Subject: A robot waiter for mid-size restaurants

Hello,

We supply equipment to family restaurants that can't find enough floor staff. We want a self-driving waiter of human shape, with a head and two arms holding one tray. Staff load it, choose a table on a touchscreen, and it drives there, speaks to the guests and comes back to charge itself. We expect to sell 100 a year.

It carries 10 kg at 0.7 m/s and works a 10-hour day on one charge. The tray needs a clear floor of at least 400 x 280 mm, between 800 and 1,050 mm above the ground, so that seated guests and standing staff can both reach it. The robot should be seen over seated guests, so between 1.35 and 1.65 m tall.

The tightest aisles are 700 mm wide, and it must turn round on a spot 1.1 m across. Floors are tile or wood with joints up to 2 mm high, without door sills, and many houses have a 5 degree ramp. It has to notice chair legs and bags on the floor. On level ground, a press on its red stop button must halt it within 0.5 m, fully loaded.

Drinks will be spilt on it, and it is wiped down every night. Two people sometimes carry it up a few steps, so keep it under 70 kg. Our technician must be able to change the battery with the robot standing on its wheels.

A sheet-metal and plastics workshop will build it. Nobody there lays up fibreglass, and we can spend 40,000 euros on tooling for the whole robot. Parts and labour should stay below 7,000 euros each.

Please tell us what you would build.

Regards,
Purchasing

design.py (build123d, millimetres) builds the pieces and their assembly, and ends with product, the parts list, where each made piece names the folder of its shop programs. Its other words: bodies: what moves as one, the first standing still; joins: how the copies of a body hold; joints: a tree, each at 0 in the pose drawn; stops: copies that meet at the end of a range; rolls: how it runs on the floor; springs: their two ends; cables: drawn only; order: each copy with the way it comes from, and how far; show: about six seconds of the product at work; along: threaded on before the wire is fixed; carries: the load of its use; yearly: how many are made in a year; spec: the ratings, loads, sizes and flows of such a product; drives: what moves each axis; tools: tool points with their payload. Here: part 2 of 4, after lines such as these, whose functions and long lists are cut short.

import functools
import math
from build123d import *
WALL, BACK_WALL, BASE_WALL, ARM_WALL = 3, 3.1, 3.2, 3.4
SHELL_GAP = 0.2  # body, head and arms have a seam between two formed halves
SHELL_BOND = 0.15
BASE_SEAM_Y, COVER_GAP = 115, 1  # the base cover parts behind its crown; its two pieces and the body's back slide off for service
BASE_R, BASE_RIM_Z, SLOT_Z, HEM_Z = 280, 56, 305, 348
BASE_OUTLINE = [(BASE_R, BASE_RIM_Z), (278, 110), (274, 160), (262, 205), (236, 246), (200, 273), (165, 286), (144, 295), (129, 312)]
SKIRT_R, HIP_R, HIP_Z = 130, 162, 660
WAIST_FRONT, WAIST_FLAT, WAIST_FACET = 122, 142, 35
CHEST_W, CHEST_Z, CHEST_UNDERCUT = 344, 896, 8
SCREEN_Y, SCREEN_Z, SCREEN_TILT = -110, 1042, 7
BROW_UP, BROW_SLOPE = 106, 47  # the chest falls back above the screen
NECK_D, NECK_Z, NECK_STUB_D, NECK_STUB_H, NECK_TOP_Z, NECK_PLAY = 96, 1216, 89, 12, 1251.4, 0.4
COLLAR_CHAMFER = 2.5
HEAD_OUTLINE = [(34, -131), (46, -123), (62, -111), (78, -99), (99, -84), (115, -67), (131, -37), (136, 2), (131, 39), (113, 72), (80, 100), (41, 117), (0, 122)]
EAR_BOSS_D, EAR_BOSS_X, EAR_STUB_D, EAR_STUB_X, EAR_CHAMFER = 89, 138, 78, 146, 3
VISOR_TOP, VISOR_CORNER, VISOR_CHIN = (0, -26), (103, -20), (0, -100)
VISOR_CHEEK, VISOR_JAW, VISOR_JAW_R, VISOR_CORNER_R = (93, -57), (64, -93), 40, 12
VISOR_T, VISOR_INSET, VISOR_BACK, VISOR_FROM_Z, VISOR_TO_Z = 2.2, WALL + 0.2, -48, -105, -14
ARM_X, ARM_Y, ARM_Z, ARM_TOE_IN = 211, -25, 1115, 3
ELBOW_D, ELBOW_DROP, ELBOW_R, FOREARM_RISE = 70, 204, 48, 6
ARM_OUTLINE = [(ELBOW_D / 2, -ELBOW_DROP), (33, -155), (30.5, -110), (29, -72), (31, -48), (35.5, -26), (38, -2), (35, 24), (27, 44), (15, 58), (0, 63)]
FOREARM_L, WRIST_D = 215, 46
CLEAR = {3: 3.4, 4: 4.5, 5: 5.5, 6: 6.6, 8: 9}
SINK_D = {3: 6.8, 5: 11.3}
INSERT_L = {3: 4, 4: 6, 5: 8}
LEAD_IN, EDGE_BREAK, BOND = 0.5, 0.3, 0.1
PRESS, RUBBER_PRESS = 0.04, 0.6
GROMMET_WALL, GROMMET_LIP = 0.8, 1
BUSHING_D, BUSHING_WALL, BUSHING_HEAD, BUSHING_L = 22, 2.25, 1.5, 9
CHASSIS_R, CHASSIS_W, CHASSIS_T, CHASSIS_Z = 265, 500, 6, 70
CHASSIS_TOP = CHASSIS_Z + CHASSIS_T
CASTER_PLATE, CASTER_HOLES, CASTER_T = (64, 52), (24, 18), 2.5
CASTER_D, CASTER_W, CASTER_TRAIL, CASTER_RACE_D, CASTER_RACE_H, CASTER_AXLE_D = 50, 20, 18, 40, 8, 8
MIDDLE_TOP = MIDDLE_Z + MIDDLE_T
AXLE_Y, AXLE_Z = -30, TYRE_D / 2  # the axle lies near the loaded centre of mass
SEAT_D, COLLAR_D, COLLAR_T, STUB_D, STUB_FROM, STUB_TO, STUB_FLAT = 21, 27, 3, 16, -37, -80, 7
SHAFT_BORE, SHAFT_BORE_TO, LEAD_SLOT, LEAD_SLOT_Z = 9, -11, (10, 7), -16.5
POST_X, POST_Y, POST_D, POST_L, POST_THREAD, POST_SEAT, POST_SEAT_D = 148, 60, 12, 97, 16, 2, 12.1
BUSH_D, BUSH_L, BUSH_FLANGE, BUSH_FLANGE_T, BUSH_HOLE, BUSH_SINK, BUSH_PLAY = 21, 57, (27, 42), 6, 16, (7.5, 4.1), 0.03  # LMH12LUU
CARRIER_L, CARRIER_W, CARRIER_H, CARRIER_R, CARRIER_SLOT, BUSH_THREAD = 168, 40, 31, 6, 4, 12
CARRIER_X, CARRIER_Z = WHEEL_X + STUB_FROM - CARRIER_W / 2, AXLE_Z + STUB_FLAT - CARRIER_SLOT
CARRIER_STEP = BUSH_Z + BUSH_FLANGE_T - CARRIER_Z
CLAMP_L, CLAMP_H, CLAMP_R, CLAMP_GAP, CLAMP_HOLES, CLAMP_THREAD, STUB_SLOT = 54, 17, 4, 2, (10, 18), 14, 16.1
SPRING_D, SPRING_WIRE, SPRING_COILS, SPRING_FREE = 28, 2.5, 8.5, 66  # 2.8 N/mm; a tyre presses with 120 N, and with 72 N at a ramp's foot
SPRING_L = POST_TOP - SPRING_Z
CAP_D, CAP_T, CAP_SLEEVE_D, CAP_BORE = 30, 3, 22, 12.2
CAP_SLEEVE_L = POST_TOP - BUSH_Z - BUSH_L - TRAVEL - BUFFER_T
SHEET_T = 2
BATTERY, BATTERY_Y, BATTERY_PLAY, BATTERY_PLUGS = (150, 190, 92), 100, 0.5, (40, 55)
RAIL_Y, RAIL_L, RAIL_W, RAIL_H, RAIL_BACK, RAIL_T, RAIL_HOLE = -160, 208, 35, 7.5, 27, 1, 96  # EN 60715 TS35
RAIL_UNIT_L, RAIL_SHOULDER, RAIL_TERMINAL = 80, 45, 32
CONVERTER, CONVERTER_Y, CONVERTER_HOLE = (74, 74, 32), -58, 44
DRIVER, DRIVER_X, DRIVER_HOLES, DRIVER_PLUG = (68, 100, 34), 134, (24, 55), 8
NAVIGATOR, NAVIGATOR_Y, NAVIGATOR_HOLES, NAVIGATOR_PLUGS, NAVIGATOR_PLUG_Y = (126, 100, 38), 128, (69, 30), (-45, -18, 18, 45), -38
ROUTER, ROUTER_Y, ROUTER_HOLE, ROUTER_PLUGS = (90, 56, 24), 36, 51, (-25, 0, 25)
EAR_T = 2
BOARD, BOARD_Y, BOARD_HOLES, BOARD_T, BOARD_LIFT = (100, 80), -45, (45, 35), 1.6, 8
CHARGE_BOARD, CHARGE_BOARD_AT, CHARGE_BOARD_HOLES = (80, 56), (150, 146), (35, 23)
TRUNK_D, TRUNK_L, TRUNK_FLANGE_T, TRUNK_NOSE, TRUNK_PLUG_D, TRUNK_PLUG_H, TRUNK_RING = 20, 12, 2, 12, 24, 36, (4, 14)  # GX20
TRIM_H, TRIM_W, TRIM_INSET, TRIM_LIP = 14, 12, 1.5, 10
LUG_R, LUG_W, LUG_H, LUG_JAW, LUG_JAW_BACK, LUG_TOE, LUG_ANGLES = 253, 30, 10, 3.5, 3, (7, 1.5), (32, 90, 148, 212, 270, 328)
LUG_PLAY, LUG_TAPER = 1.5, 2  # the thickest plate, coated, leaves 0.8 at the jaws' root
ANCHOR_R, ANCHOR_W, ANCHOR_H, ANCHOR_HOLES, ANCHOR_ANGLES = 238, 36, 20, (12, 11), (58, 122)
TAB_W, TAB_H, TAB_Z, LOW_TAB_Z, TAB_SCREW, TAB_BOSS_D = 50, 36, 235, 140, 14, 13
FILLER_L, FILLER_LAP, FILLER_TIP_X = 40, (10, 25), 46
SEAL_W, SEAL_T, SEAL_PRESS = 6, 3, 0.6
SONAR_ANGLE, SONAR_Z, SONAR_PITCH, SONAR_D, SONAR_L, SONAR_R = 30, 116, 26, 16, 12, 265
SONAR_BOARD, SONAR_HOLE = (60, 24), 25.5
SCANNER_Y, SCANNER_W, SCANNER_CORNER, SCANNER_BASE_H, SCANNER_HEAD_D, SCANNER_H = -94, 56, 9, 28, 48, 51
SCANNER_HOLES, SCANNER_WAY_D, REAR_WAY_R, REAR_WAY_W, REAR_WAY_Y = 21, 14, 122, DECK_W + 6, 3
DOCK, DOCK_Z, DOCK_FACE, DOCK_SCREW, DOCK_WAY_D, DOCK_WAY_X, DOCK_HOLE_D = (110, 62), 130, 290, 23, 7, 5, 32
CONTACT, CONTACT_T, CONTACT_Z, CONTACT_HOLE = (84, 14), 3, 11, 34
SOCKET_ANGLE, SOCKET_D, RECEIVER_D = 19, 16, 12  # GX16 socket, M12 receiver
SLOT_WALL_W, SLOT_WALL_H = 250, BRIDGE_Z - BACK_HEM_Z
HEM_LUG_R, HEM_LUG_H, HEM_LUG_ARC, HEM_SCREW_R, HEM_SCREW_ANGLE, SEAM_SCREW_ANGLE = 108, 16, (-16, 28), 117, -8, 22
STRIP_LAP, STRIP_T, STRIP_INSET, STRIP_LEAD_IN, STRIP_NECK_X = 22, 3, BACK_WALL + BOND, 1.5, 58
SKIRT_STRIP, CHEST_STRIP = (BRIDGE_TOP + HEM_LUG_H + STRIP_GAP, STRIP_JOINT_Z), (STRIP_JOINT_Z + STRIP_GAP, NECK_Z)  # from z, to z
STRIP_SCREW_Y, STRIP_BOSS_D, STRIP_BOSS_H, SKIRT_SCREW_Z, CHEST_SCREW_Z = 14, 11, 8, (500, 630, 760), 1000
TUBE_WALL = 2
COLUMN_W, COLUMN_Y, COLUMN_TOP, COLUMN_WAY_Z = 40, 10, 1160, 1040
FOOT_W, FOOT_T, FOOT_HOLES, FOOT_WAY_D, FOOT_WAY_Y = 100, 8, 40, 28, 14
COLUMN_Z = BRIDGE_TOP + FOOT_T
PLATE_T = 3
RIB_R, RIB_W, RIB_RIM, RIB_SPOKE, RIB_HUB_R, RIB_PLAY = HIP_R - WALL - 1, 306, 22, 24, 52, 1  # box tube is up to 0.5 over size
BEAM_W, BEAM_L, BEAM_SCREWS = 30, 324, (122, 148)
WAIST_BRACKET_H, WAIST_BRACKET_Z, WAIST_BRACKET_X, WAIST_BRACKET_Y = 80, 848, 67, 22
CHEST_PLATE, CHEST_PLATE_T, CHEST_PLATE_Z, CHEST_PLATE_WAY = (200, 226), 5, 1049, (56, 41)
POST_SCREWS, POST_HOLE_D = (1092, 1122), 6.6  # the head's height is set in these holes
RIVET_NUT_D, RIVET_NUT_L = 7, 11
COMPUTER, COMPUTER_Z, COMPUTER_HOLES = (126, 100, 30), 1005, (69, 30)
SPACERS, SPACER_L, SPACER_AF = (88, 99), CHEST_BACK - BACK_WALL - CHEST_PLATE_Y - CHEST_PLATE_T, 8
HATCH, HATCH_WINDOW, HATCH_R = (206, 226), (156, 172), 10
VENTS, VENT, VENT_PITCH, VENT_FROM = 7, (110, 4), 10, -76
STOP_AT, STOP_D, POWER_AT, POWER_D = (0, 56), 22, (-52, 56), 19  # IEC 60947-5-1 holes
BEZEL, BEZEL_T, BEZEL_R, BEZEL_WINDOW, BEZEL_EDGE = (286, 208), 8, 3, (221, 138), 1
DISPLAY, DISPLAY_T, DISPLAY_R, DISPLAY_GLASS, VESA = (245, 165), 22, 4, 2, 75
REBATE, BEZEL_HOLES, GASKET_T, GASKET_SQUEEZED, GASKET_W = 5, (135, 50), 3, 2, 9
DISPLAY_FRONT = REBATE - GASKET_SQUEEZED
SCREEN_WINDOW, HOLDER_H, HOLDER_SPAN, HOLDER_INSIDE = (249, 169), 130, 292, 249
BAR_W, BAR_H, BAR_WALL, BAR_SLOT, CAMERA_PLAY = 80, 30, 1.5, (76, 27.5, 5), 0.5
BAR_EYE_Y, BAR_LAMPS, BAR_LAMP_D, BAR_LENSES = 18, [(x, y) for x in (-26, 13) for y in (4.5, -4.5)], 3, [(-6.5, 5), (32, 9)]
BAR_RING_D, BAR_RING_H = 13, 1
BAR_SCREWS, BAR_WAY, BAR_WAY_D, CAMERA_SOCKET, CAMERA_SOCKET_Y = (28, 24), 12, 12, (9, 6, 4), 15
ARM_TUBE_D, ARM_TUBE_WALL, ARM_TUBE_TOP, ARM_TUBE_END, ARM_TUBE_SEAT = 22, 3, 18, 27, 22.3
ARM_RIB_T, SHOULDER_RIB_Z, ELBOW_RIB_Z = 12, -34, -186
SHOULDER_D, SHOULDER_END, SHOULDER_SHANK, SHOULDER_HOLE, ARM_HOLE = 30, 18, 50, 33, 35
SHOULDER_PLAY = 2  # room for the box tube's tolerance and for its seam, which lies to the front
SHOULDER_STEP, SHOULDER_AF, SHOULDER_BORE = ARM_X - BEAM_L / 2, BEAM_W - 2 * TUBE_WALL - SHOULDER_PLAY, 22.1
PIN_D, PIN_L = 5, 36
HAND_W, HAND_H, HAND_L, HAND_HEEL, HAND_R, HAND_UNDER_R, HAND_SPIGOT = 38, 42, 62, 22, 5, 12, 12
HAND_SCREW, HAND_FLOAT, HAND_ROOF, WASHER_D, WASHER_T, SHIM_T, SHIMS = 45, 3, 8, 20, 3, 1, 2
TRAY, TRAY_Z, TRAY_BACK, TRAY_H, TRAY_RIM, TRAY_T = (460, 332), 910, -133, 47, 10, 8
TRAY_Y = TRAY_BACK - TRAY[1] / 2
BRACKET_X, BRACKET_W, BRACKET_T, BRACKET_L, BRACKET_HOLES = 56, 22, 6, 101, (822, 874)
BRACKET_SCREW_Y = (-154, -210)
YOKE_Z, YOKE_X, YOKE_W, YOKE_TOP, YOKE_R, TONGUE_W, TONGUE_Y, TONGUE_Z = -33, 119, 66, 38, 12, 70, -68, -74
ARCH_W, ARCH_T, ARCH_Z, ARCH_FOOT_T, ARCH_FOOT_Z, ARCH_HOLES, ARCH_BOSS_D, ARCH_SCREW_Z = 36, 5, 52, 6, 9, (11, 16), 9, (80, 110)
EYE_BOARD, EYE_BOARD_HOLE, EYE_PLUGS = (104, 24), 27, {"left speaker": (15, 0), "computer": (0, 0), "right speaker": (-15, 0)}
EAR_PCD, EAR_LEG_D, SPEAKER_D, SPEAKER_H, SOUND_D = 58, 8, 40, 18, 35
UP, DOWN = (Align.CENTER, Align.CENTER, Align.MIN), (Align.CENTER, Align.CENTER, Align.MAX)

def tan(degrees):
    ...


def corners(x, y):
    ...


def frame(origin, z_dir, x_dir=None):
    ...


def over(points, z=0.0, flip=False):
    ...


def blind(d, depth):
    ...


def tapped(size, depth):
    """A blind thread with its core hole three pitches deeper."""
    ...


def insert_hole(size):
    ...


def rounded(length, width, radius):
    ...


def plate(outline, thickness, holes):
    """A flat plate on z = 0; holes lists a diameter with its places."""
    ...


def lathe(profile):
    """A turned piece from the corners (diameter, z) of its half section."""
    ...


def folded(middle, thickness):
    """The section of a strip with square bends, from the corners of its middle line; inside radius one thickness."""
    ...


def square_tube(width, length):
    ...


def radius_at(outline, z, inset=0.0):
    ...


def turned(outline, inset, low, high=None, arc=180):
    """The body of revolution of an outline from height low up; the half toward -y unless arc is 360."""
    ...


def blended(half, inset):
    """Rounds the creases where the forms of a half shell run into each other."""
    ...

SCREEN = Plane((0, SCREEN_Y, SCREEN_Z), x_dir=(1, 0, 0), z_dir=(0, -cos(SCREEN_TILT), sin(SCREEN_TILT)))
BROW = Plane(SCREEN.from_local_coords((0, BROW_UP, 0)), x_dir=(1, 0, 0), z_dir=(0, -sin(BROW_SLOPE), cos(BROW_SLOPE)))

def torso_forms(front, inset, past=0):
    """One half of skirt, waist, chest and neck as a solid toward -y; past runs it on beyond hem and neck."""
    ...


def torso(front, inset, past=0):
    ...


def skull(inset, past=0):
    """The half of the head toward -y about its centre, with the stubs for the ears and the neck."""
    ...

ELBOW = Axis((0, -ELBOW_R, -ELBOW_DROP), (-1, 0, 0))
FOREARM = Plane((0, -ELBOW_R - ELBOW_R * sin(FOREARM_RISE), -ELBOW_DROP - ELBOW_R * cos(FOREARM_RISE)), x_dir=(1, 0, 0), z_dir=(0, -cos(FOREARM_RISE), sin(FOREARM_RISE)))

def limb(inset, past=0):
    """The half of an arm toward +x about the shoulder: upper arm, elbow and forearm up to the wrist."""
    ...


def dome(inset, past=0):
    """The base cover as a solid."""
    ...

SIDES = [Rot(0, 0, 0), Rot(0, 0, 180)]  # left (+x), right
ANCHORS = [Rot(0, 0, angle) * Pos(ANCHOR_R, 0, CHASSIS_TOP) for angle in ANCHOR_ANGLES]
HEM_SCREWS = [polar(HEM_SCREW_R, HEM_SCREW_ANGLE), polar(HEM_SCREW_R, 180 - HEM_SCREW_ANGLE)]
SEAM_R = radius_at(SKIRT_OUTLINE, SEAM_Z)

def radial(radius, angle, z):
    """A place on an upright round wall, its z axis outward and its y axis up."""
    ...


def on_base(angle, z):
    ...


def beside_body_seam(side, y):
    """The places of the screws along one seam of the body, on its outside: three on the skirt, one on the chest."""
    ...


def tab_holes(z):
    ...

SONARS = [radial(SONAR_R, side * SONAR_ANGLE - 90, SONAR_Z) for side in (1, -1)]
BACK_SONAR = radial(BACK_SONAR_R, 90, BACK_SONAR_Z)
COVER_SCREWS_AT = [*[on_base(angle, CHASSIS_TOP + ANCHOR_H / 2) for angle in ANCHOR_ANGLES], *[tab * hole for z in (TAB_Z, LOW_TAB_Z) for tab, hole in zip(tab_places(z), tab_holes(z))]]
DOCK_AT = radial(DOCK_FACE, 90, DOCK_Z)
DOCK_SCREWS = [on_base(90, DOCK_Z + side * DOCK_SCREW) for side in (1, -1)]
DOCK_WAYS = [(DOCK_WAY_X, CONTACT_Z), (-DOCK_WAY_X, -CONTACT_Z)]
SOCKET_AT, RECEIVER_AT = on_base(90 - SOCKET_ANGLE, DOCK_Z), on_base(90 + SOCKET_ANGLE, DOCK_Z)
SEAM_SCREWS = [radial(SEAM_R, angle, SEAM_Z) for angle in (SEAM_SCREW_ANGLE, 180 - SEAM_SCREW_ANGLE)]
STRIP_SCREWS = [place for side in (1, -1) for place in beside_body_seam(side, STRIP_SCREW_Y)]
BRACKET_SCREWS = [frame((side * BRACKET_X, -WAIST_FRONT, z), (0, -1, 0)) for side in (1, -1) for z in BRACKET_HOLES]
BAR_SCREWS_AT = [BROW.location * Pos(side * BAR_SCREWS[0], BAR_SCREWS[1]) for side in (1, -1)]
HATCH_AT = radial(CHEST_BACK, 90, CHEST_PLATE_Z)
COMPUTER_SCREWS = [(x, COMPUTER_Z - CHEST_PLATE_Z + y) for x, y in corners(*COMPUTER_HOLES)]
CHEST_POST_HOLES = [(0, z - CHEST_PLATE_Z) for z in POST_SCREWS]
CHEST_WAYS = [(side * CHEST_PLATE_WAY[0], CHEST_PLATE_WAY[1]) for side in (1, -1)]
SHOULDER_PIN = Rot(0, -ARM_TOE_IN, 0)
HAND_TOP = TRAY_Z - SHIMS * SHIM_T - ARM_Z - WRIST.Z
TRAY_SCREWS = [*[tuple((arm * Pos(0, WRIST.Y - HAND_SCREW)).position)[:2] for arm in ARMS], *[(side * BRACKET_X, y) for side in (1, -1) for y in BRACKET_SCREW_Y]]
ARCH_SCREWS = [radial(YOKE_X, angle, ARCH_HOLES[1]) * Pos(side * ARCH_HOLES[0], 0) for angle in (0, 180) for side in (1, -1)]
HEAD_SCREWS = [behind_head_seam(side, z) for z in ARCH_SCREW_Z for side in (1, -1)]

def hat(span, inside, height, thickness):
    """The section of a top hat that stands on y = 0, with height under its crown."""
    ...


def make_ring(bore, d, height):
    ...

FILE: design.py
# ---------------------------------------------------------------- suspension
CARRIER_BORES = [(POST_X - CARRIER_X, side * POST_Y) for side in (1, -1)]
BUSH_HOLES = [(0, BUSH_HOLE), (0, -BUSH_HOLE)]
BUSH_SCREWS = [(x + u, y + v) for x, y in CARRIER_BORES for u, v in BUSH_HOLES]
CLAMP_Z = CARRIER_Z - CLAMP_GAP - CLAMP_H
CLAMP_SLOT = CLAMP_Z + CLAMP_H - AXLE_Z + STUB_D / 2


def make_wheel_carrier():
    """The ball bushings go in from below and stand up into the springs; the boss between their flanges takes the motor's shaft."""
    with BuildPart() as carrier:
        with Locations((0, 0, CARRIER_STEP)):
            add(plate(rounded(CARRIER_W, CARRIER_L, CARRIER_R), CARRIER_H - CARRIER_STEP, [(BUSH_D, CARRIER_BORES)]))
        chamfer([e for e in carrier.edges().group_by(Axis.Z)[0].filter_by(GeomType.CIRCLE) if abs(e.radius - BUSH_D / 2) < 0.01], LEAD_IN)
        Box(CARRIER_W, CLAMP_L, CARRIER_STEP, align=UP)
        Box(CARRIER_W, STUB_SLOT, CARRIER_SLOT, align=UP, mode=Mode.SUBTRACT)
        with Locations(*over(corners(*CLAMP_HOLES), flip=True)):
            tapped(6, CLAMP_THREAD)
        with Locations(*over(BUSH_SCREWS, CARRIER_STEP, flip=True)):
            tapped(4, BUSH_THREAD)
    return carrier.part


def make_shaft_clamp():
    """Screwed from below at 3 N m, so that a wheel drops out through its well."""
    with BuildPart() as clamp:
        add(plate(rounded(CARRIER_W, CLAMP_L, CLAMP_R), CLAMP_H, [(CLEAR[6], corners(*CLAMP_HOLES))]))
        with Locations((0, 0, CLAMP_H)):
            Box(CARRIER_W, STUB_SLOT, CLAMP_SLOT, align=DOWN, mode=Mode.SUBTRACT)
    return clamp.part


def make_guide_post():
    with BuildPart() as post:
        Cylinder(POST_D / 2, POST_L, align=UP)
        chamfer(post.edges().filter_by(GeomType.CIRCLE), LEAD_IN)
        with Locations(Pos(0, 0, POST_L), Rot(180, 0, 0)):
            tapped(6, POST_THREAD)
    return post.part


CAP_PROFILE = [(CAP_SLEEVE_D - 2 * LEAD_IN, -CAP_SLEEVE_L), (CAP_SLEEVE_D, LEAD_IN - CAP_SLEEVE_L), (CAP_SLEEVE_D, 0), (CAP_D, 0), (CAP_D, CAP_T)]


def make_spring_cap():
    """Seats the spring; its sleeve is the upper stop."""
    return lathe([*CAP_PROFILE, (CLEAR[6], CAP_T), (CLEAR[6], 0), (CAP_BORE, 0), (CAP_BORE, LEAD_IN - CAP_SLEEVE_L), (CAP_BORE + 2 * LEAD_IN, -CAP_SLEEVE_L)])


def make_spring():
    return make_ring(SPRING_D - 2 * SPRING_WIRE, SPRING_D, SPRING_L)


def make_bush():
    """A long linear ball bushing with an oval flange; its balls and seals are not drawn"""
    with BuildPart() as bush:
        with BuildSketch():
            Circle(BUSH_FLANGE[1] / 2)
            Rectangle(BUSH_FLANGE[0], 2 * BUSH_FLANGE[1], mode=Mode.INTERSECT)
        extrude(amount=BUSH_FLANGE_T)
        Cylinder((BUSH_D - BUSH_PLAY) / 2, BUSH_L, align=UP)
        chamfer(bush.edges().sort_by(Axis.Z)[-1], LEAD_IN)
        Hole((POST_D + BUSH_PLAY) / 2)
        with Locations(*over(BUSH_HOLES, flip=True)):
            CounterBoreHole(CLEAR[4] / 2, BUSH_SINK[0] / 2, BUSH_SINK[1])
    return bush.part


def make_caster_plate():
    with BuildPart() as top:
        with Locations((0, 0, -CASTER_T)):
            add(plate(rounded(*CASTER_PLATE, 6), CASTER_T, [(CLEAR[6], corners(*CASTER_HOLES))]))
        Cylinder(CASTER_RACE_D / 2, CASTER_RACE_H, align=DOWN)
        Cylinder(5, CASTER_RACE_H + 5, align=DOWN)
        with Locations((0, 0, -CASTER_RACE_H - 5)):
            Cylinder(9, 2, align=DOWN)
    return top.part


CASTER_AXLE = (0, CASTER_TRAIL, CASTER_D / 2 - CHASSIS_Z)


def make_caster_fork():
    top, r, inside = -CASTER_RACE_H - 0.04, CASTER_RACE_D / 2, CASTER_W / 2 + 0.2
    with BuildPart() as fork:
        with Locations((0, 0, top)):
            Cylinder(r + 1, 4.9, align=DOWN)
            blind(10.1, 5)
        with BuildSketch(Plane.YZ.offset(inside), Plane.YZ.offset(-inside - CASTER_T)):
            Polygon((-r + 5, top - 2), (CASTER_TRAIL - 6, CASTER_AXLE[2] - 5), (CASTER_TRAIL + 8, CASTER_AXLE[2]), (r - 4, top - 2), align=None)
            with Locations(CASTER_AXLE[1:]):
                Circle(9)
        extrude(amount=CASTER_T, dir=(1, 0, 0))
        with Locations(Location(CASTER_AXLE, (0, 90, 0))):
            Cylinder(CASTER_AXLE_D / 2, 2 * (inside + CASTER_T + 2))
    return fork.part


def make_caster_wheel():
    with BuildPart() as wheel:
        Cylinder(CASTER_D / 2, CASTER_W)
        fillet(wheel.edges().filter_by(GeomType.CIRCLE), 4)
        Hole(CASTER_AXLE_D / 2 + 0.05)
    return wheel.part


# ---------------------------------------------------------------- base cover
def base_notch():
    """Lets the base cover's front slide past the bridge posts and the scanner."""
    with BuildSketch() as notch:
        with Locations((0, SCANNER_Y - SCANNER_W / 2 - COVER_GAP)):
            Rectangle(SCANNER_W + 2 * COVER_GAP, SKIRT_R + SCANNER_W, align=(Align.CENTER, Align.MIN))
        with Locations((0, REAR_WAY_Y)):
            Rectangle(REAR_WAY_W, SKIRT_R, align=(Align.CENTER, Align.MIN))
        fillet([v for v in notch.vertices() if v.Y < SCANNER_Y or abs(v.X) > SCANNER_W], SCANNER_CORNER + COVER_GAP)
    return notch.sketch


BASE_FRONT_HOLES = [(sonar * Pos(side * SONAR_PITCH / 2, 0, SONAR_L + 1), SONAR_D + 0.5) for sonar in SONARS for side in (1, -1)]
BASE_BACK_HOLES = [*[(place, CLEAR[5]) for place in COVER_SCREWS_AT], *[(place, CLEAR[3]) for place in DOCK_SCREWS],
                   (on_base(90, DOCK_Z), DOCK_HOLE_D), (SOCKET_AT, SOCKET_D + 0.5), (RECEIVER_AT, RECEIVER_D + 0.5),
                   *[(BACK_SONAR * Pos(side * SONAR_PITCH / 2, 0, SONAR_L + 1), SONAR_D + 0.5) for side in (1, -1)]]
FRONT_SEAM, BACK_SEAM = (Plane((0, BASE_SEAM_Y + side * COVER_GAP / 2, 0), z_dir=(0, side, 0)) for side in (-1, 1))


def shell(outside, inside, holes=(), windows=(), seam=None):
    """A formed wall with drilled holes (place, diameter) and routed windows (sketch, depth); a half stops short of its seam."""
    with BuildPart() as part:
        add(outside)
        add(inside, mode=Mode.SUBTRACT)
        if seam:
            split(bisect_by=seam)
        for place, d in holes:
            with Locations(place):
                Cylinder(d / 2, 8 * WALL, rotation=(0, 0, 90), mode=Mode.SUBTRACT)
        for window, depth in windows:
            extrude(window, amount=depth, mode=Mode.SUBTRACT)
    return part.part


def make_base_front():
    return shell(dome(0), dome(BASE_WALL, 1), BASE_FRONT_HOLES, [(Plane.XY.offset(MIDDLE_TOP) * base_notch(), HEM_Z - MIDDLE_TOP)], FRONT_SEAM)


def make_base_back():
    return shell(dome(0), dome(BASE_WALL, 1), BASE_BACK_HOLES, seam=BACK_SEAM)


def dome_lining():
    """The room inside a lap that is bonded under the base cover."""
    inset = BASE_WALL + BOND + WALL
    return turned(BASE_OUTLINE, inset, BASE_RIM_Z, SLOT_Z - inset, 360)


def make_seam_tab(z=TAB_Z):
    """Bonded into the base cover's front; the back laps over it and is screwed to it. With a boss at each end it serves either side."""
    with BuildPart() as tab:
        with Locations(on_base(90, z)):
            Box(TAB_W, TAB_H, TAB_W)
        add(dome_lining(), mode=Mode.SUBTRACT)
        with Locations(*tab_holes(z)):
            Cylinder(TAB_BOSS_D / 2, BASE_WALL + INSERT_L[5] + 1, align=DOWN)
            Hole(3, TAB_W)
        add(dome(BASE_WALL + BOND), mode=Mode.INTERSECT)
    return tab.part


def make_low_seam_tab():
    return make_seam_tab(LOW_TAB_Z)


def make_slot_seal():
    """A kerb round the base cover's notch that presses on the scanner and the slot wall: what is spilt runs off outside."""
    with BuildSketch() as outline:
        with Locations((0, SEAL_PRESS)):
            Rectangle(SLOT_WALL_W, SEAL_W, align=(Align.CENTER, Align.MAX))
        for beyond, mode in ((SEAL_W - SEAL_PRESS, Mode.ADD), (-SEAL_PRESS, Mode.SUBTRACT)):
            with Locations((0, SCANNER_Y - SCANNER_W / 2 - beyond)):
                RectangleRounded(SCANNER_W + 2 * beyond, 2 * SKIRT_R, SCANNER_CORNER + beyond, align=(Align.CENTER, Align.MIN), mode=mode)
        split(bisect_by=Plane((0, SEAL_PRESS, 0), z_dir=(0, -1, 0)))
        fillet([v for v in outline.vertices() if v.Y > -SEAL_W], 1)
    return plate(outline.sketch, SEAL_T, [])


def make_base_filler():
    """Bonded under the base cover's back; its two wings close the front's notch round the skirt, and end blunt under the body's back."""
    width, (before, behind), low = REAR_WAY_W - 2 * COVER_GAP, FILLER_LAP, (Align.CENTER, Align.MAX, Align.MIN)
    with BuildPart() as lap:
        with Locations((0, BASE_SEAM_Y + behind, MIDDLE_TOP)):
            Box(width, before + behind, SLOT_Z, align=low)
        add(dome(BASE_WALL + BOND), mode=Mode.INTERSECT)
        add(dome_lining(), mode=Mode.SUBTRACT)
    with BuildPart() as filler:
        with Locations((0, BASE_SEAM_Y, MIDDLE_TOP)):
            Box(width, FILLER_L, SLOT_Z, align=low)
            Box(2 * FILLER_TIP_X, FILLER_L, SLOT_Z, align=low, mode=Mode.SUBTRACT)
        add(dome(0), mode=Mode.INTERSECT)
        add(dome(BASE_WALL + 2 * BOND), mode=Mode.SUBTRACT)
        add(lap.part)
        Cylinder(REAR_WAY_R, SLOT_Z + 1, align=UP, mode=Mode.SUBTRACT)
    return filler.part


def make_edge_trim(seam):
    """The dark rim: a hollow rubber bead under the cover's edge, with a lip inside it; it is snipped for the toe of each lug."""
    outside, lip = BASE_R - TRIM_INSET, radius_at(BASE_OUTLINE, BASE_RIM_Z + TRIM_LIP, BASE_WALL)
    with BuildPart() as trim:
        with BuildSketch(Plane.XZ) as section:
            with Locations((outside - TRIM_W / 2, -TRIM_H / 2)):
                Rectangle(TRIM_W, TRIM_H)
                fillet(section.vertices().group_by(Axis.Y)[0], 3)
                RectangleRounded(TRIM_W - 5, TRIM_H - 5, 1.5, mode=Mode.SUBTRACT)
            Polygon((lip - 2, 0), (BASE_R - BASE_WALL - BOND, 0), (lip - BOND, TRIM_LIP), (lip - 2, TRIM_LIP), align=None)
        revolve(axis=Axis.Z)
        with Locations(*[Rot(0, 0, angle) * Pos(outside, 0, -LUG_TOE[1]) for angle in LUG_ANGLES]):
            Box(3 * TRIM_W, LUG_W + 2 * COVER_GAP, 2 * TRIM_LIP, align=UP, mode=Mode.SUBTRACT)
        split(bisect_by=seam)
    return trim.part


def dome_from(radius):
    """The room inside the base cover, for a piece whose origin lies on the chassis at that radius."""
    return Pos(-radius, 0, -CHASSIS_TOP) * Rot(0, 0, 180) * dome(BASE_WALL + BOND, 2)


def make_cover_lug():
    """Bonded into the cover with its toe against the trimmed edge, which sets its height and tilt. As the cover slides on, the upper jaw rides up onto the chassis; the lower one stays clear."""
    depth, jaw, out, sole = CHASSIS_R + LUG_PLAY - LUG_R, -CHASSIS_T - LUG_PLAY, BASE_R - TRIM_INSET - LUG_R, BASE_RIM_Z - LUG_TOE[1] - CHASSIS_TOP
    with BuildPart() as lug:
        with BuildSketch(Plane.XZ):
            Polygon((0, LUG_TAPER), (2 * LUG_TAPER, 0), (depth, 0), (depth, jaw), (LUG_JAW_BACK, jaw - LUG_TAPER), (LUG_JAW_BACK, jaw - LUG_TAPER - LUG_JAW),
                    (out - LUG_TOE[0], sole), (out, sole), (out, LUG_H), (0, LUG_H), align=None)
        extrude(amount=LUG_W / 2, both=True)
        add(dome_from(LUG_R), mode=Mode.INTERSECT)
        with Locations((out, 0, sole)):
            Box(LUG_TOE[0], LUG_W, LUG_TOE[1] - BOND, align=(Align.MAX, Align.CENTER, Align.MIN))
    return lug.part


def make_cover_anchor():
    """Stands on the chassis; the base cover's back is screwed to it from outside."""
    with BuildPart() as anchor:
        with BuildSketch():
            RectangleRounded(BASE_R - ANCHOR_R + 10, ANCHOR_W, 5, align=(Align.MIN, Align.CENTER))
            with Locations(*[(ANCHOR_HOLES[0], side * ANCHOR_HOLES[1]) for side in (1, -1)]):
                Circle(CLEAR[5] / 2, mode=Mode.SUBTRACT)
        extrude(amount=ANCHOR_H)
        add(dome_from(ANCHOR_R), mode=Mode.INTERSECT)
        with Locations(ANCHORS[0].inverse() * COVER_SCREWS_AT[0]):
            blind(6, BASE_WALL + INSERT_L[5] + 2)
    return anchor.part


def make_sonar_holder(place=SONARS[0]):
    with BuildPart() as holder:
        with BuildSketch():
            RectangleRounded(*SONAR_BOARD, 3)
            with GridLocations(SONAR_PITCH, 0, 2, 1):
                Circle(SONAR_D / 2 + 0.25, mode=Mode.SUBTRACT)
        extrude(amount=SONAR_L)
        add(place.inverse() * dome(BASE_WALL + BOND), mode=Mode.INTERSECT)
        with Locations(*over([(SONAR_HOLE, 0), (-SONAR_HOLE, 0)], flip=True)):
            blind(4, INSERT_L[3] + 1.5)
    return holder.part


def make_back_sonar_holder():
    return make_sonar_holder(BACK_SONAR)


def make_sonar():
    with BuildPart() as sonar:
        with Locations((0, 0, -BOARD_T)):
            add(plate(rounded(*SONAR_BOARD, 3), BOARD_T, [(3.2, [(SONAR_HOLE, 0), (-SONAR_HOLE, 0)])]))
            Box(13, 6, 7, align=DOWN)
        with GridLocations(SONAR_PITCH, 0, 2, 1):
            Cylinder(SONAR_D / 2, SONAR_L, align=UP)
        with Locations(*over([(SONAR_PITCH / 2, 0), (-SONAR_PITCH / 2, 0)], SONAR_L)):
            blind(SONAR_D - 3, 1)
    return sonar.part


def make_dock_block():
    """Insulates the charging contacts; its origin lies in the middle of its face."""
    with BuildPart() as block:
        with BuildSketch():
            RectangleRounded(*DOCK, 8)
        extrude(amount=-25)
        fillet(block.edges().group_by(Axis.Z)[-1], 3)
        add(DOCK_AT.inverse() * dome(0), mode=Mode.SUBTRACT)
        with BuildSketch():
            with GridLocations(0, 2 * CONTACT_Z, 1, 2):
                SlotOverall(CONTACT[0] + 0.6, CONTACT[1] + 0.6)
        extrude(amount=1 - CONTACT_T, mode=Mode.SUBTRACT)
        with Locations(*over(corners(CONTACT_HOLE, CONTACT_Z), 1 - CONTACT_T)):
            insert_hole(3)
            blind(CLEAR[3], 7)
        with Locations(*DOCK_WAYS):
            blind(DOCK_WAY_D, 25)
        with Locations(*[DOCK_AT.inverse() * place * Pos(0, 0, -1) * Rot(180, 0, 0) for place in DOCK_SCREWS]):
            blind(4, INSERT_L[3] + 3)
    return block.part


def make_dock_contact():
    with BuildPart() as contact:
        with BuildSketch():
            SlotOverall(*CONTACT)
        extrude(amount=CONTACT_T)
        with Locations(*over([(CONTACT_HOLE, 0), (-CONTACT_HOLE, 0)], CONTACT_T)):
            CounterSinkHole(CLEAR[3] / 2, SINK_D[3] / 2, counter_sink_angle=90)
    return contact.part


def make_scanner():
    with BuildPart() as scanner:
        with BuildSketch():
            RectangleRounded(SCANNER_W, SCANNER_W, SCANNER_CORNER)
        extrude(amount=SCANNER_BASE_H)
        fillet(scanner.edges().group_by(Axis.Z)[-1], 3)
        Cylinder(SCANNER_HEAD_D / 2, SCANNER_H, align=UP)
        fillet(scanner.edges().sort_by(Axis.Z)[-1], 3)
        with Locations(*over(corners(SCANNER_HOLES, SCANNER_HOLES), flip=True)):
            blind(3, 8)
    return scanner.part


# ---------------------------------------------------------------- bought electrical units
def make_unit(size, holes, fins=0, plugs=()):
    """A boxed unit on z = 0 with screw ears, cooling fins and plug bodies (centre, size)."""
    length, width, height = size
    with BuildPart() as unit:
        with BuildSketch():
            RectangleRounded(length, width, 3)
        extrude(amount=height)
        if holes:
            span = [max(2 * max(abs(p[k]) for p in holes) + 11, size[k] - 2) for k in (0, 1)]
            add(plate(rounded(*span, 3), EAR_T, [(CLEAR[4], holes)]))
        if fins:
            with Locations((0, 0, height)):
                with GridLocations((length - 12) / fins, 0, fins, 1):
                    Box((length - 12) / fins / 2, width, 6, align=DOWN, mode=Mode.SUBTRACT)
        for centre, box in plugs:
            with Locations(centre):
                Box(*box)
    return unit.part


def make_battery():
    return make_unit(BATTERY, [], plugs=[((side * BATTERY_PLUGS[0], BATTERY[1] / 2, BATTERY_PLUGS[1]), (44, 16, 16)) for side in (1, -1)])


def make_converter():
    return make_unit(CONVERTER, [(CONVERTER_HOLE, 0), (-CONVERTER_HOLE, 0)], 7, [((0, 0, CONVERTER[2] - 2), (60, 14, 12))])


def make_driver():
    return make_unit(DRIVER, corners(*DRIVER_HOLES), 7, [((-DRIVER[0] / 2, y, 24), (2 * DRIVER_PLUG, w, 12)) for y, w in ((0, 50), (-38, 16), (38, 16))])


def make_navigator():
    return make_unit(NAVIGATOR, corners(*NAVIGATOR_HOLES), 12, [((x, NAVIGATOR_PLUG_Y, NAVIGATOR[2] - 2), (16, 14, 12)) for x in NAVIGATOR_PLUGS])


def make_router():
    return make_unit(ROUTER, [(ROUTER_HOLE, 0), (-ROUTER_HOLE, 0)], plugs=[((x, 0, ROUTER[2]), (16, 14, 10)) for x in ROUTER_PLUGS])


def make_computer():
    return make_unit(COMPUTER, corners(*COMPUTER_HOLES), 12, [((x, COMPUTER[1] / 2, 15), (24, 8, 14)) for x in (-47, 47)])


def make_rail():
    half, leg = RAIL_T / 2, RAIL_BACK / 2 - RAIL_T / 2
    with BuildPart() as rail:
        with BuildSketch(Plane.YZ):
            with Locations((0, half)):
                Rectangle(RAIL_BACK, RAIL_T)
            with Locations((leg, RAIL_H / 2), (-leg, RAIL_H / 2)):
                Rectangle(RAIL_T, RAIL_H)
            with Locations(*[(side * (RAIL_W + RAIL_BACK - 2 * RAIL_T) / 4, RAIL_H - half) for side in (1, -1)]):
                Rectangle((RAIL_W - RAIL_BACK) / 2 + RAIL_T, RAIL_T)
        extrude(amount=RAIL_L / 2, both=True)
        with Locations((RAIL_HOLE, 0, RAIL_T), (-RAIL_HOLE, 0, RAIL_T)):
            blind(CLEAR[4], RAIL_T)
    return rail.part


def make_rail_unit(width, height):
    """A modular device that snaps over the rail's lips; its terminals are in the two shoulders."""
    with BuildPart() as unit:
        with BuildSketch(Plane.YZ):
            with Locations((0, 4)):
                Rectangle(RAIL_UNIT_L, RAIL_SHOULDER - 4, align=(Align.CENTER, Align.MIN))
                Rectangle(45, height - 4, align=(Align.CENTER, Align.MIN))
            with Locations((0, RAIL_H)):
                Rectangle(RAIL_W, RAIL_T, align=(Align.CENTER, Align.MAX), mode=Mode.SUBTRACT)
                Rectangle(RAIL_W - 1.2, RAIL_H, align=(Align.CENTER, Align.MAX), mode=Mode.SUBTRACT)
        extrude(amount=width / 2, both=True)
    return unit.part


def make_panel_part(d, length, head):
    """A part for a panel hole: a threaded barrel below z = 0 and a head given by corners (diameter, z)."""
    return lathe([(0, -length), (d - 2, -length), (d, 1 - length), (d, 0), *head])


def make_panel_nut(d):
    with BuildPart() as nut:
        with BuildSketch():
            RegularPolygon(d / 2 + 2, 6, major_radius=False)
            Circle(d / 2, mode=Mode.SUBTRACT)
        extrude(amount=3)
    return nut.part


def make_bushing(hole=BUSHING_D, length=BUSHING_L):
    bore, head = hole - 2 * BUSHING_WALL, hole + 2 * BUSHING_HEAD
    return lathe([(bore, -length), (hole - 1, -length), (hole + RUBBER_PRESS, 0.5 - length), (hole + RUBBER_PRESS, 0), (head, 0), (head, BUSHING_HEAD), (bore, BUSHING_HEAD)])


def make_grommet(hole, depth):
    """A rubber sleeve with a lip on z = 0."""
    bore, lip = hole - 2 * GROMMET_WALL, hole + 2 * GROMMET_LIP
    return lathe([(bore, -depth), (hole + RUBBER_PRESS, -depth), (hole + RUBBER_PRESS, 0), (lip, 0), (lip, GROMMET_LIP), (bore, GROMMET_LIP)])


def make_lead_sleeve():
    """Lines the slot through which the motor lead enters the shaft."""
    with BuildPart() as sleeve:
        with BuildSketch(Plane((0, SHAFT_BORE / 2 - 1, LEAD_SLOT_Z), x_dir=(0, 0, 1), z_dir=(0, 1, 0))):
            SlotOverall(*[size - BOND for size in LEAD_SLOT])
            SlotOverall(*[size - 2 * GROMMET_WALL for size in LEAD_SLOT], mode=Mode.SUBTRACT)
        extrude(amount=(SEAT_D - SHAFT_BORE) / 2 + 2)
    return sleeve.part


def make_main_board():
    return plate(rounded(*BOARD, 3), BOARD_T, [(3.2, corners(*BOARD_HOLES))])


def make_charge_board():
    return plate(rounded(*CHARGE_BOARD, 3), BOARD_T, [(3.2, corners(*CHARGE_BOARD_HOLES))])


def make_trunk_connector():
    """The panel socket, with a threaded nose for the plug's ring."""
    return make_panel_part(TRUNK_D, TRUNK_L, [(TRUNK_PLUG_D, 0), (TRUNK_PLUG_D, TRUNK_FLANGE_T), (TRUNK_D, TRUNK_FLANGE_T), (TRUNK_D, TRUNK_NOSE), (0, TRUNK_NOSE)])


def make_trunk_plug():
    """Its coupling ring is drawn as one with its body"""
    low, high = TRUNK_RING
    return lathe([(0, TRUNK_NOSE), (TRUNK_D, TRUNK_NOSE), (TRUNK_D, low), (TRUNK_PLUG_D, low), (TRUNK_PLUG_D, high), (TRUNK_D, high), (TRUNK_D, TRUNK_PLUG_H), (0, TRUNK_PLUG_H)])


def make_eye_board():
    return plate(rounded(*EYE_BOARD, 3), BOARD_T, [(3.2, [(EYE_BOARD_HOLE, 0), (-EYE_BOARD_HOLE, 0)])])


# ---------------------------------------------------------------- trunk frame
def make_column_foot():
    return plate(rounded(FOOT_W, FOOT_W, 10), FOOT_T, [(CLEAR[8], corners(FOOT_HOLES, FOOT_HOLES)), (FOOT_WAY_D, [(0, FOOT_WAY_Y - COLUMN_Y)])])


def make_column():
    with BuildPart() as column:
        add(square_tube(COLUMN_W, COLUMN_TOP - COLUMN_Z))
        with Locations(*[radial(COLUMN_W / 2, angle, COLUMN_WAY_Z - COLUMN_Z) for angle in (0, 180)]):
            blind(BUSHING_D, 2 * TUBE_WALL)
        with Locations(*[radial(COLUMN_W / 2, 90, z - COLUMN_Z) for z in POST_SCREWS]):
            blind(POST_HOLE_D, 2 * TUBE_WALL)
    return column.part


def make_hip_rib():
    """Backs up the skirt against a knock, with a flat for each lap strip; it is pushed against the column's back for welding."""
    with BuildSketch() as windows:
        Circle(RIB_R - RIB_RIM)
        Circle(RIB_HUB_R, mode=Mode.SUBTRACT)
        with PolarLocations(0, 2, 45, 180):
            Rectangle(2 * RIB_R, RIB_SPOKE, mode=Mode.SUBTRACT)
        fillet(windows.vertices(), 10)
    with BuildSketch() as outline:
        Circle(RIB_R)
        Rectangle(RIB_W, 3 * RIB_R, mode=Mode.INTERSECT)
        add(windows.sketch, mode=Mode.SUBTRACT)
        with Locations((0, COLUMN_Y - RIB_PLAY / 2)):
            RectangleRounded(COLUMN_W + RIB_PLAY, COLUMN_W + RIB_PLAY, 2 * TUBE_WALL, mode=Mode.SUBTRACT)
    return plate(outline.sketch, PLATE_T, [])


def make_shoulder_beam():
    with BuildPart() as beam:
        with Locations((0, 0, -BEAM_L / 2)):
            add(square_tube(BEAM_W, BEAM_L))
        with Locations(*[radial(BEAM_W / 2, 90, side * x) for x in BEAM_SCREWS for side in (1, -1)]):
            blind(CLEAR[6], 2 * TUBE_WALL)
    return beam.part


WAIST_HOLES = [z - WAIST_BRACKET_Z for z in BRACKET_HOLES]


def make_waist_bracket():
    """Reaches from the side of the column to the inside of the waist."""
    x, y = COLUMN_W / 2 + PLATE_T / 2, WALL - WAIST_FRONT + PLATE_T / 2
    with BuildPart() as bracket:
        extrude(folded([(x, WAIST_BRACKET_Y), (x, y), (WAIST_BRACKET_X, y)], PLATE_T), amount=WAIST_BRACKET_H / 2, both=True)
        with Locations(*[frame((BRACKET_X, WALL - WAIST_FRONT, z), (0, -1, 0)) for z in WAIST_HOLES]):
            blind(RIVET_NUT_D, PLATE_T)
    return bracket.part


def make_chest_plate():
    return plate(rounded(*CHEST_PLATE, 8), CHEST_PLATE_T, [(POST_HOLE_D, CHEST_POST_HOLES), (BUSHING_D, CHEST_WAYS), (4, COMPUTER_SCREWS), (5, corners(*SPACERS))])


# ---------------------------------------------------------------- body shells and screen
BODY_SEAM = Plane.XZ.offset(SHELL_GAP / 2)


def body_window(size, radius, z):
    with BuildSketch() as window:
        with Locations((0, z)):
            RectangleRounded(*size, radius)
    return window.sketch

FRONT_HOLES = [*[(place, CLEAR[5]) for place in BRACKET_SCREWS],
               *[(SCREEN.location * place, CLEAR[4]) for place in over(corners(*BEZEL_HOLES))],
               *[(place, CLEAR[3]) for place in BAR_SCREWS_AT], (BROW.location * Pos(0, BAR_WAY), BAR_WAY_D),
               *[(frame((side * CHEST_W / 2, ARM_Y, ARM_Z), (side, 0, 0)), SHOULDER_HOLE) for side in (1, -1)]]
BACK_HOLES = [*[(SIDES[1] * HATCH_AT * place, CLEAR[5]) for place in over(corners(*SPACERS))], *[(SIDES[1] * place, CLEAR[4]) for place in SEAM_SCREWS + STRIP_SCREWS]]


def make_body_front():
    return shell(torso(True, 0), torso(True, WALL, 1), FRONT_HOLES, [(Plane.XZ * body_window(SCREEN_WINDOW, 5, SCREEN_Z), HIP_R)], BODY_SEAM)


def make_body_back():
    """Built facing -y and turned half round when fitted"""
    return shell(torso(False, 0), torso(False, BACK_WALL, 1), BACK_HOLES, [(Plane.XZ * body_window(HATCH_WINDOW, HATCH_R, CHEST_PLATE_Z), HIP_R)], BODY_SEAM)


def make_hem_lug():
    """Bonded into the front half, screwed to the bridge; the back half laps over it."""
    with BuildPart() as lug:
        with BuildSketch(Plane(Rot(0, 0, HEM_LUG_ARC[0]) * Plane.XZ.location)):
            with Locations((HEM_LUG_R, 0)):
                Rectangle(SEAM_R - BACK_WALL - BOND - HEM_LUG_R, HEM_LUG_H, align=(Align.MIN, Align.CENTER))
        revolve(axis=Axis.Z, revolution_arc=HEM_LUG_ARC[1] - HEM_LUG_ARC[0])
        chamfer(lug.edges().filter_by(Axis.Z), 1.5)
        with Locations(HEM_SCREWS[0]):
            Hole(CLEAR[5] / 2)
        with Locations(radial(SEAM_R - WALL, SEAM_SCREW_ANGLE, 0)):
            blind(5, INSERT_L[4] + 3)
    return lug.part


def make_seam_strip(low, high):
    """Laps the body's seam. It is bonded into the front while the back is screwed to it, so that each pair of halves lies flush. With bosses on both edges it serves either side."""
    bosses = [place for place in beside_body_seam(1, -STRIP_SCREW_Y) if low < place.position.Z < high]
    skin = blended(torso_forms(True, STRIP_INSET), 0)  # tighter than the shell in the creases, to stay clear of them
    with BuildPart() as strip:
        with Locations((STRIP_NECK_X, 0, low)):
            Box(CHEST_W, STRIP_LAP, high - low, align=(Align.MIN, Align.MAX, Align.MIN))
        add(torso_forms(True, STRIP_INSET + STRIP_T), mode=Mode.SUBTRACT)
        with Locations(*bosses):
            Cylinder(STRIP_BOSS_D / 2, STRIP_INSET + STRIP_BOSS_H, align=DOWN)
        add(skin, mode=Mode.INTERSECT)
        with Locations(*bosses):
            blind(5, 2 * STRIP_BOSS_H)
        chamfer([e for e in strip.faces().sort_by(Axis.Y)[0].edges() if skin.shell().distance_to(e @ 0.5) < BOND], STRIP_LEAD_IN)
        with Locations(frame((CHEST_W / 2, ARM_Y, ARM_Z), (1, 0, 0))):
            blind(ARM_HOLE, STRIP_LAP)
        mirror(about=Plane.XZ)
    return strip.part


def make_skirt_strip():
    return make_seam_strip(*SKIRT_STRIP)


def make_chest_strip():
    return make_seam_strip(*CHEST_STRIP)


def make_service_cover():
    with BuildSketch() as outline:
        RectangleRounded(*HATCH, HATCH_R + 4)
        with Locations(*[(0, VENT_FROM + k * VENT_PITCH) for k in range(VENTS)]):
            SlotOverall(*VENT, mode=Mode.SUBTRACT)
    return plate(outline.sketch, WALL, [(CLEAR[5], corners(*SPACERS)), (STOP_D + 0.3, [STOP_AT]), (POWER_D + 0.3, [POWER_AT])])


def make_bezel():
    with BuildPart() as bezel:
        with BuildSketch():
            RectangleRounded(*BEZEL, BEZEL_R)
            RectangleRounded(*BEZEL_WINDOW, BEZEL_R + 0.5, mode=Mode.SUBTRACT)
        extrude(amount=BEZEL_T)
        with BuildSketch():
            RectangleRounded(DISPLAY[0] + 1, DISPLAY[1] + 1, DISPLAY_R)
        extrude(amount=REBATE, mode=Mode.SUBTRACT)
        chamfer(bezel.faces().sort_by(Axis.Z)[-1].inner_wires()[0].edges(), BEZEL_EDGE)
        with Locations(*over(corners(*BEZEL_HOLES), flip=True)):
            insert_hole(4)
    return bezel.part


def make_screen_gasket():
    with BuildSketch() as outline:
        RectangleRounded(DISPLAY[0] - 1, DISPLAY[1] - 1, DISPLAY_R)
        RectangleRounded(DISPLAY[0] - 1 - 2 * GASKET_W, DISPLAY[1] - 1 - 2 * GASKET_W, 1, mode=Mode.SUBTRACT)
    return plate(outline.sketch, GASKET_T, [])


def make_display():
    with BuildPart() as display:
        with BuildSketch(Plane.XY.offset(-DISPLAY_GLASS)):
            RectangleRounded(*DISPLAY, DISPLAY_R)
        extrude(amount=DISPLAY_GLASS - DISPLAY_T)
        with Locations((50, -74, -DISPLAY_T)):
            Box(24, 10, 8, align=DOWN)
        with Locations(*over(corners(VESA / 2, VESA / 2), -DISPLAY_T, flip=True)):
            blind(4, 9)
    return display.part


HOLDER_HAT = (HOLDER_SPAN, HOLDER_INSIDE, DISPLAY_T - DISPLAY_FRONT - WALL, SHEET_T)


def make_screen_holder():
    with BuildPart() as holder:
        extrude(Plane.XZ * hat(*HOLDER_HAT), amount=HOLDER_H / 2, both=True)
        with Locations(*corners(*BEZEL_HOLES), *corners(VESA / 2, VESA / 2)):
            Hole(CLEAR[4] / 2)
    return holder.part


BAR_AT = SCREEN.location * Pos(0, BEZEL[1] / 2)
BAR_BOARD_Z = BEZEL_T - BAR_WALL - BAR_SLOT[2]


def make_sensor_bar():
    """Stands on the bezel with its back on the chest; the camera board slides in from below, and its socket and lead run up a channel in the back."""
    crease, fall = BROW_UP - BEZEL[1] / 2, tan(90 - BROW_SLOPE - SCREEN_TILT)
    with BuildPart() as bar:
        with BuildSketch(Plane.YZ):
            Polygon((0, BEZEL_T), (0, 0), (crease, 0), (BAR_H, (crease - BAR_H) * fall), (BAR_H, BEZEL_T), align=None)
        extrude(amount=BAR_W / 2, both=True)
        with Locations((0, 0, BAR_BOARD_Z)):
            Box(*BAR_SLOT, align=(Align.CENTER, Align.MIN, Align.MIN), mode=Mode.SUBTRACT)
            Box(BAR_WAY_D, BAR_EYE_Y + 3, BAR_H, align=(Align.CENTER, Align.MIN, Align.MAX), mode=Mode.SUBTRACT)
        with Locations((BAR_LENSES[1][0], BAR_EYE_Y, BEZEL_T)):
            Cylinder(BAR_RING_D / 2, BAR_RING_H, align=UP)
        for x, y, d in [*[(x, y, BAR_LAMP_D) for x, y in BAR_LAMPS], *[(x, 0, d) for x, d in BAR_LENSES]]:
            with Locations((x, BAR_EYE_Y + y, BEZEL_T + BAR_RING_H)):
                blind(d, BAR_RING_H + BAR_WALL + 1)
        with Locations(*[BAR_AT.inverse() * place * Rot(180, 0, 0) for place in BAR_SCREWS_AT]):
            blind(4, INSERT_L[3] + 2)
    return bar.part


def make_camera():
    with BuildPart() as camera:
        Box(BAR_SLOT[0] - CAMERA_PLAY, BAR_SLOT[1] - CAMERA_PLAY, BOARD_T, align=(Align.CENTER, Align.MIN, Align.MIN))
        for x, y, d in [*[(x, y, BAR_LAMP_D + 0.5) for x, y in BAR_LAMPS], *[(x, 0, d) for x, d in BAR_LENSES]]:
            with Locations((x, BAR_EYE_Y + y)):
                Cylinder(d / 2, BAR_SLOT[2] - CAMERA_PLAY, align=UP)
        with Locations(*[(x, BAR_EYE_Y, BAR_SLOT[2]) for x, _ in BAR_LENSES]):
            blind(4, 2.5)
        with Locations((0, CAMERA_SOCKET_Y)):
            Box(*CAMERA_SOCKET, align=DOWN)
    return camera.part


# ---------------------------------------------------------------- arms and tray
def arm_shell(toward, inner):
    """The half of an arm toward +x or -x; an inner half has the hole for the shoulder hub."""
    with BuildPart() as half:
        add(shell(limb(0), limb(ARM_WALL, 1), seam=Plane.YZ.offset(SHELL_BOND / 2)))
        if inner:
            with BuildSketch(Plane.YZ):
                Circle(ARM_HOLE / 2)
            extrude(amount=ELBOW_D, mode=Mode.SUBTRACT)
    return half.part if toward > 0 else mirror(half.part, Plane.YZ)


def make_left_arm_outer():
    return arm_shell(1, False)


def make_left_arm_inner():
    return arm_shell(-1, True)


def make_right_arm_outer():
    return arm_shell(-1, False)


def make_right_arm_inner():
    return arm_shell(1, True)


def make_arm_rib(z):
    """Pushed over the arm frame from the side, and bonded to it and across both seams of the shell"""
    with BuildPart() as rib:
        add(turned(ARM_OUTLINE, ARM_WALL + 2 * BOND, z, z + ARM_RIB_T, 360))
        with BuildSketch():
            Circle(ARM_TUBE_SEAT / 2)
            Rectangle(ELBOW_D, ARM_TUBE_SEAT, align=(Align.MAX, Align.CENTER))
        extrude(amount=-ELBOW_DROP, mode=Mode.SUBTRACT)
    return rib.part


def make_shoulder_rib():
    return make_arm_rib(SHOULDER_RIB_Z)


def make_elbow_rib():
    return make_arm_rib(ELBOW_RIB_Z)


def make_arm_frame():
    with BuildPart() as tube:
        with BuildSketch(Plane.XY.offset(-ELBOW_DROP)) as section:
            Circle(ARM_TUBE_D / 2)
            Circle(ARM_TUBE_D / 2 - ARM_TUBE_WALL, mode=Mode.SUBTRACT)
        extrude(amount=ELBOW_DROP + ARM_TUBE_TOP)
        revolve(section.sketch.faces(), ELBOW, 90 + FOREARM_RISE)
        extrude(FOREARM * section.sketch_local, amount=FOREARM_L + ARM_TUBE_END)
        Cylinder(PIN_D / 2, 2 * ARM_TUBE_D, rotation=(0, 90, 0), mode=Mode.SUBTRACT)
    return tube.part


def make_shoulder_hub():
    """Two screws draw its square shank to the shoulder beam's back wall; a pin sets the height and toe-in of the arm frame, which is then welded into its cross bore."""
    inner_end = -SHOULDER_STEP - SHOULDER_SHANK
    with BuildPart() as hub:
        with Locations((0, 0, inner_end)):
            Cylinder(SHOULDER_D / 2, SHOULDER_END - inner_end, align=UP)
        chamfer(hub.edges().filter_by(GeomType.CIRCLE), 1)
        with BuildSketch(Plane.XY.offset(inner_end)):
            Circle(SHOULDER_D)
            with Locations((SHOULDER_PLAY / 2, 0)):
                Rectangle(SHOULDER_AF, SHOULDER_AF, mode=Mode.SUBTRACT)
        extrude(amount=SHOULDER_SHANK, mode=Mode.SUBTRACT)
        with Locations(Rot(90, 0, 0)):
            Hole(SHOULDER_BORE / 2)
        with Locations(*[Location((0, 0, x - ARM_X), (0, 90, 0)) for x in BEAM_SCREWS]):
            Hole(3)
        with Locations(SHOULDER_PIN):
            Cylinder(PIN_D / 2, PIN_L + 2, mode=Mode.SUBTRACT)
    return hub.part


def make_shoulder_pin():
    d, end = PIN_D + PRESS, PIN_L / 2
    return lathe([(0, -end), (d - 2 * LEAD_IN, -end), (d, LEAD_IN - end), (d, end - LEAD_IN), (d - 2 * LEAD_IN, end), (0, end)])


def make_hand():
    """Closes the forearm; its origin is the wrist. The tray lies on shims, none to four, and its screw floats in a wide hole."""
    along = Plane((0, 0, 0), x_dir=(1, 0, 0), z_dir=FOREARM.z_dir)
    with BuildPart() as hand:
        with BuildSketch(Plane.XZ.offset(SHELL_GAP)):
            Circle(WRIST_D / 2)
        with BuildSketch(Plane.XZ.offset(HAND_HEEL)) as palm:
            with Locations((0, HAND_TOP - HAND_H / 2)):
                Rectangle(HAND_W, HAND_H)
            fillet(palm.vertices().group_by(Axis.Y)[0], HAND_UNDER_R)
            fillet(palm.vertices().group_by(Axis.Y)[-1], HAND_R)
        loft()
        extrude(palm.sketch, amount=HAND_L - HAND_HEEL)
        fillet(hand.faces().sort_by(Axis.Y)[0].edges(), HAND_R - 2)
        with BuildSketch(along.offset(3)):
            Circle(WRIST_D / 2 - ARM_WALL - 2 * BOND)
        extrude(amount=-3 - HAND_SPIGOT)
        with BuildSketch(along.offset(ARM_TUBE_END)):
            Circle(ARM_TUBE_SEAT / 2)
        extrude(amount=-ARM_TUBE_END - HAND_SPIGOT, mode=Mode.SUBTRACT)
        with Locations((0, -HAND_SCREW, HAND_TOP - HAND_ROOF)):
            Hole(2.5 + HAND_FLOAT)
            blind(WASHER_D + 2 * HAND_FLOAT, HAND_H)
    return hand.part


TRAY_FLOOR = (TRAY[0] - 2 * TRAY_RIM, TRAY[1] - 2 * TRAY_RIM)


def make_tray_floor():
    with BuildPart() as floor:
        Box(*TRAY_FLOOR, TRAY_T, align=UP)
        with Locations(*[(x, y - TRAY_Y, TRAY_T) for x, y in TRAY_SCREWS]):
            CounterSinkHole(CLEAR[5] / 2, SINK_D[5] / 2, counter_sink_angle=90)
    return floor.part


def make_tray_rim():
    return plate(Rectangle(TRAY[0], TRAY_H), TRAY_RIM, [])


def make_tray_side():
    return plate(Rectangle(TRAY_FLOOR[1], TRAY_H), TRAY_RIM, [])


def make_tray_bracket():
    """Its origin is the outer corner, on the waist and under the tray."""
    half, r = BRACKET_T / 2, BRACKET_W / 2
    with BuildPart() as bracket:
        extrude(Plane.YZ * folded([(-half, r - BRACKET_L), (-half, -half), (r - BRACKET_L, -half)], BRACKET_T), amount=r, both=True)
        with Locations(frame((0, 0, r - BRACKET_L), (0, 1, 0)), Pos(0, r - BRACKET_L, 0)):
            Cylinder(r, BRACKET_T, align=DOWN)
        with Locations(*[frame((0, 0, z - TRAY_Z), (0, 1, 0)) for z in BRACKET_HOLES]):
            blind(CLEAR[5], BRACKET_T)
        with Locations(*[(0, y + WAIST_FRONT) for y in BRACKET_SCREW_Y]):
            blind(CLEAR[5], BRACKET_T)
    return bracket.part


# ---------------------------------------------------------------- neck and head
def make_neck_collar():
    """Slips over the stubs of the body's front and of both head halves."""
    with BuildPart() as collar:
        with Locations((0, 0, -COLLAR_CHAMFER)):
            Cylinder(NECK_D / 2, NECK_TOP_Z - NECK_Z + COLLAR_CHAMFER, align=UP)
        Hole(NECK_D / 2 - WALL)
        chamfer(collar.edges().group_by(Axis.Z)[0].sort_by(SortBy.RADIUS)[0], COLLAR_CHAMFER)
    return collar.part


def visor_window():
    with BuildSketch() as window:
        with BuildLine():
            ThreePointArc((-VISOR_CORNER[0], VISOR_CORNER[1]), VISOR_TOP, VISOR_CORNER)
            ThreePointArc((-VISOR_JAW[0], VISOR_JAW[1]), VISOR_CHIN, VISOR_JAW)
            for side in (1, -1):
                ThreePointArc(*[(side * x, z) for x, z in (VISOR_CORNER, VISOR_CHEEK, VISOR_JAW)])
        make_face()
        fillet(window.vertices().group_by(Axis.Y)[0], VISOR_JAW_R)
        fillet(window.vertices().group_by(Axis.Y)[-1], VISOR_CORNER_R)
    return window.sketch


def make_head_front():
    return shell(skull(0), skull(WALL, 1), windows=[(Plane.XZ * visor_window(), EAR_STUB_X)])


HEAD_BACK_HOLES = [(Pos(0, SHELL_GAP / 2) * SIDES[1] * place, CLEAR[3]) for place in HEAD_SCREWS]


def make_head_back():
    return shell(skull(0), skull(WALL, 1), HEAD_BACK_HOLES)


def make_head_arch():
    """Laps the seam from ear to ear: bonded into the head's front and screwed to the yoke, and the head's back is screwed to it"""
    inset = WALL + 2 * BOND
    with BuildPart() as arch:
        with Locations((0, 0, ARCH_Z)):
            Box(2 * EAR_STUB_X, ARCH_W, EAR_STUB_X, align=UP)
        add(turned(HEAD_OUTLINE, inset + ARCH_T, 0, arc=360), mode=Mode.SUBTRACT)
        with BuildSketch(Plane.XY.offset(ARCH_FOOT_Z)):
            with PolarLocations(YOKE_X - PLATE_T, 2):
                RectangleRounded(ARCH_FOOT_T, ARCH_W - 2, 1, align=(Align.MAX, Align.CENTER))
        extrude(amount=EAR_STUB_X)
        with Locations(*HEAD_SCREWS):
            Cylinder(ARCH_BOSS_D / 2, inset + ARCH_T + 2, align=DOWN)
        with Locations(*HEAD_SCREWS, *ARCH_SCREWS, *[radial(YOKE_X, angle, EAR_PCD / 2) for angle in (0, 180)]):
            blind(4, inset + ARCH_T + 4)
        add(turned(HEAD_OUTLINE, inset, 0, arc=360), mode=Mode.INTERSECT)
    return arch.part


def visor_ball(inset):
    return turned(HEAD_OUTLINE, VISOR_INSET + inset, VISOR_FROM_Z - 12)
